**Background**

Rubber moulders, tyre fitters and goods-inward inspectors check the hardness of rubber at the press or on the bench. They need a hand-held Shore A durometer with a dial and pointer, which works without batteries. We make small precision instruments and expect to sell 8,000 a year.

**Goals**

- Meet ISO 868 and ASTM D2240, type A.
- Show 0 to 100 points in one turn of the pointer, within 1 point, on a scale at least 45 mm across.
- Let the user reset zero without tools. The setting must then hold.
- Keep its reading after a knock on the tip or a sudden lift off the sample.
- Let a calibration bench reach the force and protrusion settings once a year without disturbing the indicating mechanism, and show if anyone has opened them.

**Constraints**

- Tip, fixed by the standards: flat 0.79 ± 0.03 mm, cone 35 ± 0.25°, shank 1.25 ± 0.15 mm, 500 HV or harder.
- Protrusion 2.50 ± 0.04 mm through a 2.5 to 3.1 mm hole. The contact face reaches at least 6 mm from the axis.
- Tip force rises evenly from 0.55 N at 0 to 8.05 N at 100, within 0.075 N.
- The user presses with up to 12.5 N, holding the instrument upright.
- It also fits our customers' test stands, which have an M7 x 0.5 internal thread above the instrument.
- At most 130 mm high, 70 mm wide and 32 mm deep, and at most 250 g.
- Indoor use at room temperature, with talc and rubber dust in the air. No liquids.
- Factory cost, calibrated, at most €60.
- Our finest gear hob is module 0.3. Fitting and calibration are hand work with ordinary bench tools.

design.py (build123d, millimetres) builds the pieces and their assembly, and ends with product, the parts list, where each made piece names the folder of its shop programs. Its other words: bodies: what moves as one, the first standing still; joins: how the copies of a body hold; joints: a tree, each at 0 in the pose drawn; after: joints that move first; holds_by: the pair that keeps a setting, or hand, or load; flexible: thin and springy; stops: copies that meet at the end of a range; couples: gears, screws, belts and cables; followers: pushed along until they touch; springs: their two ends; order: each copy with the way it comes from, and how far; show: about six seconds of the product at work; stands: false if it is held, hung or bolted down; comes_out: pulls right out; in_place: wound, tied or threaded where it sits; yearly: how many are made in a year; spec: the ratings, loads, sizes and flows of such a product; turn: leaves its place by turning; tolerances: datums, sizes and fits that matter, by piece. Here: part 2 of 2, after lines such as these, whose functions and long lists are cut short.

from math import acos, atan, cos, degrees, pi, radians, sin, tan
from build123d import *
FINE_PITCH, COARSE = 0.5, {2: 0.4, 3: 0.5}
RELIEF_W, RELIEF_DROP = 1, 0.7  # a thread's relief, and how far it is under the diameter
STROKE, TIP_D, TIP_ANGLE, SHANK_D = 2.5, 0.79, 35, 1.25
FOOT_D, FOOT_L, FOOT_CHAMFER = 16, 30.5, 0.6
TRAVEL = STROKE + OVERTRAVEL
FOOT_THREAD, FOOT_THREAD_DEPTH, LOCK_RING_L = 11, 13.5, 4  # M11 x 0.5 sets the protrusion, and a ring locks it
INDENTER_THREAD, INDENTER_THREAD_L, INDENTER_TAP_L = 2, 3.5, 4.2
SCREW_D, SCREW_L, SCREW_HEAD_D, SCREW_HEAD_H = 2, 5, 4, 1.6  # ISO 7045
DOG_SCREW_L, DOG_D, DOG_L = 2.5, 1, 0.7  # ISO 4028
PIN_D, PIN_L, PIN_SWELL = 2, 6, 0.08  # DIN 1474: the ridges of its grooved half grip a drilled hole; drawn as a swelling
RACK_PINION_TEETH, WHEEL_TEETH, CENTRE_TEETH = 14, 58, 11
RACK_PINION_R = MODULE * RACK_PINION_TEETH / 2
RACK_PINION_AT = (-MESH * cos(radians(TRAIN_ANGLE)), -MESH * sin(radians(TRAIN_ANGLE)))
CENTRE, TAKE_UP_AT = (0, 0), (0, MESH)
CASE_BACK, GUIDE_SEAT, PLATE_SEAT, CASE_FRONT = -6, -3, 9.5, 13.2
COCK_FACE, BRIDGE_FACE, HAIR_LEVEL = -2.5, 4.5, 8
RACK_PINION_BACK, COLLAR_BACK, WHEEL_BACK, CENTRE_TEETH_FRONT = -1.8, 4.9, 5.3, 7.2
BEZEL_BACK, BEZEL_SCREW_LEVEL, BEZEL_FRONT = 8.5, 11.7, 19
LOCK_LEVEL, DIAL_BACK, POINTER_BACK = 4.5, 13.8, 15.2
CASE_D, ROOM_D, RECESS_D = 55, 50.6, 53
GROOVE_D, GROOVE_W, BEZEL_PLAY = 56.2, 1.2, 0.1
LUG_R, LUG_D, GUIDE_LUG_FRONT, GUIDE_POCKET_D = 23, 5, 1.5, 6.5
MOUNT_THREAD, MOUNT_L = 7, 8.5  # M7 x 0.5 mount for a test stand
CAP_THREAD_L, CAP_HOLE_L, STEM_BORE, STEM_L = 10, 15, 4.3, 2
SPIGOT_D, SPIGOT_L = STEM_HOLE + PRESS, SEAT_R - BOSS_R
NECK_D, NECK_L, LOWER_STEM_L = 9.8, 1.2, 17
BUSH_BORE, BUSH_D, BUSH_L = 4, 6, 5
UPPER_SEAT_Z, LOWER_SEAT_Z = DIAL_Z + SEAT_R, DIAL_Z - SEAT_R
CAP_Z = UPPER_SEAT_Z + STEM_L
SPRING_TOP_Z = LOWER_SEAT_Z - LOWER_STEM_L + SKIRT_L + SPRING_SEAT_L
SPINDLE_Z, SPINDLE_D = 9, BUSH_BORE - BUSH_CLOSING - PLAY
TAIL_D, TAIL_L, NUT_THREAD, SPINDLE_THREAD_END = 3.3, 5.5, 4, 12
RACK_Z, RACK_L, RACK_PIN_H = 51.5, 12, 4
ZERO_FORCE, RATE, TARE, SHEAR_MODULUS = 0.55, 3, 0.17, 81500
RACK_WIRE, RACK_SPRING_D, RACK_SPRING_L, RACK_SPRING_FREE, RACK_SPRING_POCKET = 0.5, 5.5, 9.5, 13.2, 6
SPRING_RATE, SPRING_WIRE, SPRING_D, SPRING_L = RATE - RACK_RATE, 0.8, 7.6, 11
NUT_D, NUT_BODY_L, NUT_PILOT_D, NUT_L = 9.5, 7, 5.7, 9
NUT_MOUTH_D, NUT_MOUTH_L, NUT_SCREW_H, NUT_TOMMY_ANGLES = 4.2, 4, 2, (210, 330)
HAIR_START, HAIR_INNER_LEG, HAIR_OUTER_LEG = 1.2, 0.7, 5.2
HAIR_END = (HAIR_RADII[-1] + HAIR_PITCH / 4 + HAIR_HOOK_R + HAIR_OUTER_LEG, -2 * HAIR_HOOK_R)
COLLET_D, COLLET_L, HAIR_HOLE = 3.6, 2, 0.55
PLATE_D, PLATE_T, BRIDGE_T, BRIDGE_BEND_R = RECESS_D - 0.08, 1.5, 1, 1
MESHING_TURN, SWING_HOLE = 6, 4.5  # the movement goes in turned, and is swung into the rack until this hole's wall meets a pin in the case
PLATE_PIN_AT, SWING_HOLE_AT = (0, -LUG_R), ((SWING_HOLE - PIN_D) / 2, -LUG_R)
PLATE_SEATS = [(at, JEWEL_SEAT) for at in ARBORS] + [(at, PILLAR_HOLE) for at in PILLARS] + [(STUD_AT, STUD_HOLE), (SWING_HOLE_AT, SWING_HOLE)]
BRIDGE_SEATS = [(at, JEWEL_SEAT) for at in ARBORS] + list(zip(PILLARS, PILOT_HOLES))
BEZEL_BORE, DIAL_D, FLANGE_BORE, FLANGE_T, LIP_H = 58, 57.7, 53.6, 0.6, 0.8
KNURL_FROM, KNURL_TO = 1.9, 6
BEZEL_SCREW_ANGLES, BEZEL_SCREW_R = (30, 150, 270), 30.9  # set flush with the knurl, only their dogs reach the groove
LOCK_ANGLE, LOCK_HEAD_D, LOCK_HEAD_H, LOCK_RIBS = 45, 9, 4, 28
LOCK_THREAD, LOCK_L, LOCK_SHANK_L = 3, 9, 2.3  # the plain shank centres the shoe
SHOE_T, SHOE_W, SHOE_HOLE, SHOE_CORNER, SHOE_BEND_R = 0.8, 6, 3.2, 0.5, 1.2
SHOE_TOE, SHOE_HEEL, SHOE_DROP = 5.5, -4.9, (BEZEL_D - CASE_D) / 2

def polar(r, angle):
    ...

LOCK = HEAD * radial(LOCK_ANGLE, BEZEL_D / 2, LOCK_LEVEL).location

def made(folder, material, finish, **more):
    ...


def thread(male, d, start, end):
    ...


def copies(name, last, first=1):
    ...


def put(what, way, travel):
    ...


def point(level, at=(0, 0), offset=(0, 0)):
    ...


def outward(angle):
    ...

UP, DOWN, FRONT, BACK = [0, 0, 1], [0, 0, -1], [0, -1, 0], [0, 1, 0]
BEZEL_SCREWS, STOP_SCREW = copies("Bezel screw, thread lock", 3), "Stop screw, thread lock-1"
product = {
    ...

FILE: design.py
    "pieces": {
        "Case": made("case", "zinc", "chrome", threads=[{"male": False, "d": LOCK_THREAD, "pitch": COARSE[LOCK_THREAD],
                                                         "from": [*polar(CASE_D / 2, LOCK_ANGLE), LOCK_LEVEL],
                                                         "to": [*polar(LUG_R - LUG_D / 2, LOCK_ANGLE), LOCK_LEVEL]}]),
        "Back cover": made("back_cover", "stainless steel 304", "stainless steel"),
        "Upper stem": made("upper_stem", "brass C360", "chrome", threads=[thread(True, MOUNT_THREAD, STEM_L + RELIEF_W, STEM_L + MOUNT_L)]),
        "Lower stem": made("lower_stem", "brass C360", "nickel", threads=[thread(True, FOOT_THREAD, -LOWER_STEM_L, -NECK_L)]),
        "Guide bush": made("guide_bush", "phosphor bronze", "bronze"),
        "Cap": made("cap", "brass C360", "chrome", threads=[thread(False, MOUNT_THREAD, 0, CAP_THREAD_L)]),
        "Foot": made("foot", "stainless steel 303", "stainless steel", threads=[thread(False, FOOT_THREAD, FOOT_L - FOOT_THREAD_DEPTH, FOOT_L)]),
        "Lock ring": made("lock_ring", "stainless steel 303", "stainless steel", threads=[thread(False, FOOT_THREAD, 0, LOCK_RING_L)]),
        "Spindle": made("spindle", "stainless steel 420", "stainless steel",
                        threads=[thread(True, NUT_THREAD, TAIL_L, SPINDLE_THREAD_END), thread(False, INDENTER_THREAD, 0, INDENTER_TAP_L)]),
        "Indenter": made("indenter", "tool steel O1", "blackened steel",
                         threads=[thread(True, INDENTER_THREAD, SPINDLE_Z + RELIEF_W, SPINDLE_Z + INDENTER_THREAD_L)]),
        "Spring nut": made("spring_nut", "brass C360", "brass", threads=[thread(False, NUT_THREAD, NUT_MOUTH_L, NUT_L)]),
        "Main spring": made("main_spring", "spring steel", "steel"),
        "Rack": made("rack", "phosphor bronze", "bronze"),
        "Rack spring": made("rack_spring", "spring steel", "steel"),
        "Slotted guide": made("slotted_guide", "brass C260", "brass"),
        "Main plate": made("main_plate", "brass C260", "brass"),
        "Pillar": made("pillar", "brass C360", "brass"),
        "Bridge": made("bridge", "brass C260", "brass"),
        "Rack pinion": made("rack_pinion", "tool steel O1", "steel"),
        "Centre pinion": made("centre_pinion", "tool steel O1", "steel"),
        "Take-up arbor": made("take_up_arbor", "tool steel O1", "steel"),
        "Wheel": made("wheel", "brass C260", "brass"),
        "Collet": made("collet", "brass C360", "brass"),
        "Hairspring": made("hairspring", "phosphor bronze", "bronze", flexible=True),
        "Stud": made("stud", "brass C360", "brass"),
        "Pointer hub": made("pointer_hub", "brass C260", "nickel", set=True),
        "Pointer": made("pointer", "aluminium 5052-H32", "black paint"),
        "Wavy ring": made("wavy_ring", "stainless spring steel 301", "stainless steel", flexible=True),
        "Dial": made("dial", "aluminium 5052-H32", "white paint", inside="black paint"),
        "Dial ring": made("dial_ring", "ABS", "white plastic"),
        "Window": made("window", "acrylic", "clear"),
        "Bezel": made("bezel", "aluminium 6063-T6", "polished aluminium"),
        "Clamp shoe": made("clamp_shoe", "stainless steel 420", "stainless steel"),
        "Lock screw": made("lock_screw", "brass C360", "chrome", threads=[thread(True, LOCK_THREAD, -LOCK_L, -LOCK_SHANK_L - RELIEF_W)]),
        **{name: {"bought": "ISO7045 M2x5"} for name in ("Cover screw", "Guide screw", "Plate screw", "Bridge screw", "Stop screw, thread lock")},
        "Set screw": {"bought": "ISO4026 M2x3"},
        "Bezel screw, thread lock": {"bought": "dog-point set screw ISO 4028 M2 x 2.5, with a dry locking patch", "finish": "stainless steel",
                                     "material": "stainless steel", "grams": 0.04, "threads": [thread(True, SCREW_D, 0, DOG_L - DOG_SCREW_L)]},
        **{name: {"bought": "half-length grooved pin DIN 1474 2 x 6", "finish": "steel", "material": "steel", "grams": 0.15}
           for name in ("Guide pin", "Rack pin", "Plate pin")},
        "Jewel": {"bought": "ruby ring jewel 1 x 2 x 1", "finish": "#a01838 plastic", "material": "ruby", "grams": 0.01},
        "Tamper label": {"bought": "self-adhesive tamper label 7.5 x 52 with a tab 6 x 14", "finish": "#b83c50 plastic", "material": "PET", "grams": 0.06, "flexible": True},
    },
    "bodies": {
        "frame": ["Case-1"],
        "spindle": ["Spindle-1", "Indenter-1", "Spring nut-1", "Set screw-1", STOP_SCREW, "Guide pin-1", "Rack pin-1"],
        "rack": ["Rack-1"],
        "rack pinion": ["Rack pinion-1", "Wheel-1"],
        "pointer": ["Centre pinion-1", "Pointer hub-1", "Pointer-1"],
        "take-up": ["Take-up arbor-1", "Wheel-2", "Collet-1"],
        "bezel": ["Bezel-1", "Window-1", "Dial ring-1", "Dial-1", *BEZEL_SCREWS],
        "lock": ["Lock screw-1"],
        "cap": ["Cap-1"],
    },
    "joins": [
        ["Upper stem-1", "Case-1", "press"], ["Lower stem-1", "Case-1", "press"],
        ["Guide bush-1", "Upper stem-1", "press"], ["Guide bush-2", "Lower stem-1", "press"],
        ["Guide pin-1", "Spindle-1", "press"], ["Rack pin-1", "Spindle-1", "press"], ["Plate pin-1", "Case-1", "press"],
        ["Tamper label-1", "Foot-1", "glue"], ["Tamper label-1", "Lock ring-1", "glue"], ["Tamper label-1", "Case-1", "glue"],
        ["Dial ring-1", "Bezel-1", "glue"], ["Window-1", "Bezel-1", "glue"],  # a bead of elastic crystal cement
        *[[name, "Main plate-1", "press"] for name in [*copies("Jewel", 3), *copies("Pillar", 2), "Stud-1"]],
        *[[name, "Bridge-1", "press"] for name in copies("Jewel", 6, 4)],
        ["Rack pinion-1", "Wheel-1", "press"], ["Take-up arbor-1", "Wheel-2", "press"], ["Take-up arbor-1", "Collet-1", "press"],
        ["Hairspring-1", "Stud-1", "solder"],  # its inner leg is soldered in the collet too, which is in another body
        ["Centre pinion-1", "Pointer hub-1", "press"], ["Pointer hub-1", "Pointer-1", "stake"],
    ],
    "joints": [
        {"name": "indent", "type": "slide", "on": "frame", "moves": "spindle", "at": point(0), "axis": UP, "range": [0, TRAVEL]},
        {"name": "rack", "type": "slide", "on": "frame", "moves": "rack", "at": [0, 0, RACK_Z], "axis": UP, "range": [0, TRAVEL]},
        {"name": "rack pinion", "type": "hinge", "on": "frame", "moves": "rack pinion", "at": point(WHEEL_BACK, RACK_PINION_AT), "axis": FRONT},
        {"name": "pointer", "type": "hinge", "on": "frame", "moves": "pointer", "at": point(WHEEL_BACK), "axis": FRONT},
        {"name": "take-up", "type": "hinge", "on": "frame", "moves": "take-up", "at": point(WHEEL_BACK, TAKE_UP_AT), "axis": FRONT},
        {"name": "lock", "type": "screw", "on": "frame", "moves": "lock", "at": list(LOCK.position), "axis": outward(LOCK_ANGLE),
         "pitch": COARSE[LOCK_THREAD], "range": [0, 360 * (LOCK_L - SHOE_T - SHOE_DROP) / COARSE[LOCK_THREAD]], "comes_out": True},
        {"name": "bezel", "type": "hinge", "on": "frame", "moves": "bezel", "at": point(BEZEL_SCREW_LEVEL), "axis": FRONT,
         "after": {"lock": 180}, "holds_by": ["Clamp shoe-1", "Bezel-1"]},
        {"name": "cap", "type": "screw", "on": "frame", "moves": "cap", "at": [0, 0, CAP_Z], "axis": UP,
         "pitch": FINE_PITCH, "range": [0, 360 * MOUNT_L / FINE_PITCH], "comes_out": True},
    ],
    "stops": [
        {"joint": "indent", "at": 0, "between": [STOP_SCREW, "Upper stem-1"]},
        {"joint": "indent", "at": TRAVEL, "between": ["Guide pin-1", "Slotted guide-1"]},
    ],
    "followers": [{"joint": "rack", "between": ["Rack-1", "Rack pin-1"], "toward": 1}],
    "couples": [
        {"follows": "rack pinion", "drive": "rack", "ratio": degrees(1 / RACK_PINION_R), "between": ["Rack pinion-1", "Rack-1"]},
        {"follows": "pointer", "drive": "rack pinion", "ratio": -WHEEL_TEETH / CENTRE_TEETH, "between": ["Centre pinion-1", "Wheel-1"]},
        {"follows": "take-up", "drive": "pointer", "ratio": -CENTRE_TEETH / WHEEL_TEETH, "between": ["Wheel-2", "Centre pinion-1"]},
    ],
    "springs": [
        {"copy": "Main spring-1", "from": ["spindle", [0, 0, SPRING_TOP_Z - SPRING_L]], "to": ["frame", [0, 0, SPRING_TOP_Z]]},
        {"copy": "Rack spring-1", "from": ["frame", [0, 0, RACK_Z - RACK_SPRING_L]], "to": ["rack", [0, 0, RACK_Z]]},
        {"copy": "Hairspring-1", "from": ["frame", point(HAIR_LEVEL, TAKE_UP_AT, HAIR_END)],
         "to": ["take-up", point(HAIR_LEVEL, TAKE_UP_AT, (HAIR_START, 0))]},
    ],
    "order": [
        {"put": ["Case-1"]},
        {"group": "upper stem", "steps": [{"put": ["Upper stem-1"]}, put("Guide bush-1", DOWN, 8)]}, put("@upper stem", UP, 10),
        {"group": "lower stem", "steps": [{"put": ["Lower stem-1"]}, put("Guide bush-2", DOWN, 14)]}, put("@lower stem", DOWN, 10),
        {"put": ["Rack spring-1"], "path": [[0, 0, 6], [0, 12, 0]]}, put("Rack-1", BACK, 12), put("Spindle-1", DOWN, 85), put(STOP_SCREW, UP, 14),
        put(["Guide pin-1", "Rack pin-1"], BACK, 10),  # the spindle lies on a V anvil that reaches in from the front
        put("Slotted guide-1", BACK, 10), put(copies("Guide screw", 2), BACK, 10), put("Plate pin-1", FRONT, 10),
        put("Indenter-1", DOWN, 5), put("Main spring-1", DOWN, 30), put("Spring nut-1", DOWN, 22), put("Set screw-1", BACK, 10),
        {"group": "movement", "steps": [
            {"put": ["Main plate-1"]}, put([*copies("Jewel", 3), *copies("Pillar", 2), "Stud-1"], BACK, 5),
            put("Centre pinion-1", BACK, 15),
            {"group": "first wheel", "steps": [{"put": ["Rack pinion-1"]}, put("Wheel-1", FRONT, 8)]}, put("@first wheel", BACK, 10),
            {"group": "take-up wheel", "steps": [
                {"put": ["Take-up arbor-1"]}, put("Wheel-2", FRONT, 8), put("Collet-1", FRONT, 5),
                {"put": ["Hairspring-1"], "path": [[COLLET_D / 2 - HAIR_START, 0, 0], [0, -5, 0]]}]},
            put("@take-up wheel", BACK, 15),
            {"group": "bridge", "steps": [{"put": ["Bridge-1"]}, put(copies("Jewel", 6, 4), FRONT, 10)]}, put("@bridge", BACK, 10),
            put(copies("Bridge screw", 2), BACK, 12)]},
        # the hairspring is wound up by the centre pinion, and pegged, before the rack meshes
        {**put("@movement", FRONT, 20), "turn": {"at": point(0), "axis": BACK, "angle": MESHING_TURN}},
        put(copies("Plate screw", 3), FRONT, 12),
        put("Wavy ring-1", FRONT, 5), put("Dial-1", FRONT, 5), put("Bezel-1", FRONT, 12),
        *[put(name, outward(a), 5) for name, a in zip(BEZEL_SCREWS, BEZEL_SCREW_ANGLES)],
        {"group": "hand", "steps": [{"put": ["Pointer-1"]}, put("Pointer hub-1", FRONT, 3)]}, put("@hand", FRONT, 8),
        # the force is calibrated now, while spring and nut lie open; then the foot sets the protrusion
        put("Lock ring-1", DOWN, 40), put("Foot-1", DOWN, 40),
        put("Dial ring-1", FRONT, 6), put("Window-1", FRONT, 5),
        put("Clamp shoe-1", outward(LOCK_ANGLE), 8), put("Lock screw-1", outward(LOCK_ANGLE), 12),
        put("Back cover-1", BACK, 5), put(copies("Cover screw", 4), BACK, 8), put("Cap-1", UP, 12),
        {"put": ["Tamper label-1"], "in_place": "wound"},
    ],
    "show": [
        {"move": {"indent": 0.6 * STROKE}, "seconds": 1}, {"move": {"indent": STROKE}, "seconds": 1}, {"move": {"indent": 0}, "seconds": 1.2},
        {"move": {"lock": 180}, "seconds": 0.6}, {"move": {"bezel": 20}, "seconds": 0.8},
        {"move": {"bezel": 0}, "seconds": 0.8}, {"move": {"lock": 0}, "seconds": 0.6},
    ],
    "stands": False,
    "tolerances": {
        "Case": {"general": "ISO 2768-mK", "features": [{"at": [0, 0, PLATE_SEAT + PLATE_T], "d": RECESS_D, "size": "H8"},
                                                        {"at": [0, 0, PLATE_SEAT], "d": BEZEL_BORE - BEZEL_PLAY, "size": "h8"},
                                                        {"at": [*PLATE_PIN_AT, PLATE_SEAT - PIN_L / 4], "position": 0.1}]},
        "Bezel": {"general": "ISO 2768-mK", "features": [{"at": [0, 0, KNURL_FROM], "d": BEZEL_BORE, "size": "H8"}]},
        # ISO 868: the tip's flat holds +- 0.03 and the cone +- 0.25 degrees; both are ground with the shank by one formed wheel
        "Indenter": {"general": "ISO 2768-fH", "features": [{"at": [0, 0, STROKE], "d": SHANK_D, "size": "js7", "ra": 0.2},
                                                            {"at": [0, 0, 0], "place": 0.02, "ra": 0.2}]},
        "Upper stem": {"general": "ISO 2768-mK", "features": [{"at": [0, 0, -SPIGOT_L / 2], "d": BUSH_D, "size": "H7"}]},
        "Lower stem": {"general": "ISO 2768-mK", "features": [{"at": [0, 0, SPRING_TOP_Z + BUSH_L / 2 - LOWER_SEAT_Z], "d": BUSH_D, "size": "H7"}]},
        "Main plate": {"general": "ISO 2768-mK",
                       "features": [{"at": [PLATE_D / 2, 0, PLATE_T / 2], "size": [-0.04, 0.04]},
                                    *[{"at": [*at, PLATE_T / 2], "size": "H7", "position": 0.04} for at, _ in PLATE_SEATS]]},
        "Bridge": {"general": "ISO 2768-mK",
                   "features": [{"at": [*at, (COCK_FACE - BRIDGE_FACE if at == RACK_PINION_AT else 0) - BRIDGE_T / 2],
                                 "size": "H7", "position": 0.04} for at, _ in BRIDGE_SEATS]},
    },
    "spec": {
        "size": [62, 27.4, 115], "grams": 220, "use": "held",
        "mates": [["Upper stem-1", "M7x0.5"]],
        "work": [{"drive": "indent", "by": "hand", "out": "pointer", "travel": 360 * TRAVEL / STROKE}],
        "loads": [{"on": "Foot-1", "newtons": 12.5, "way": UP}, {"joint": "indent", "newtons": ZERO_FORCE + RATE * STROKE}],
    },
}
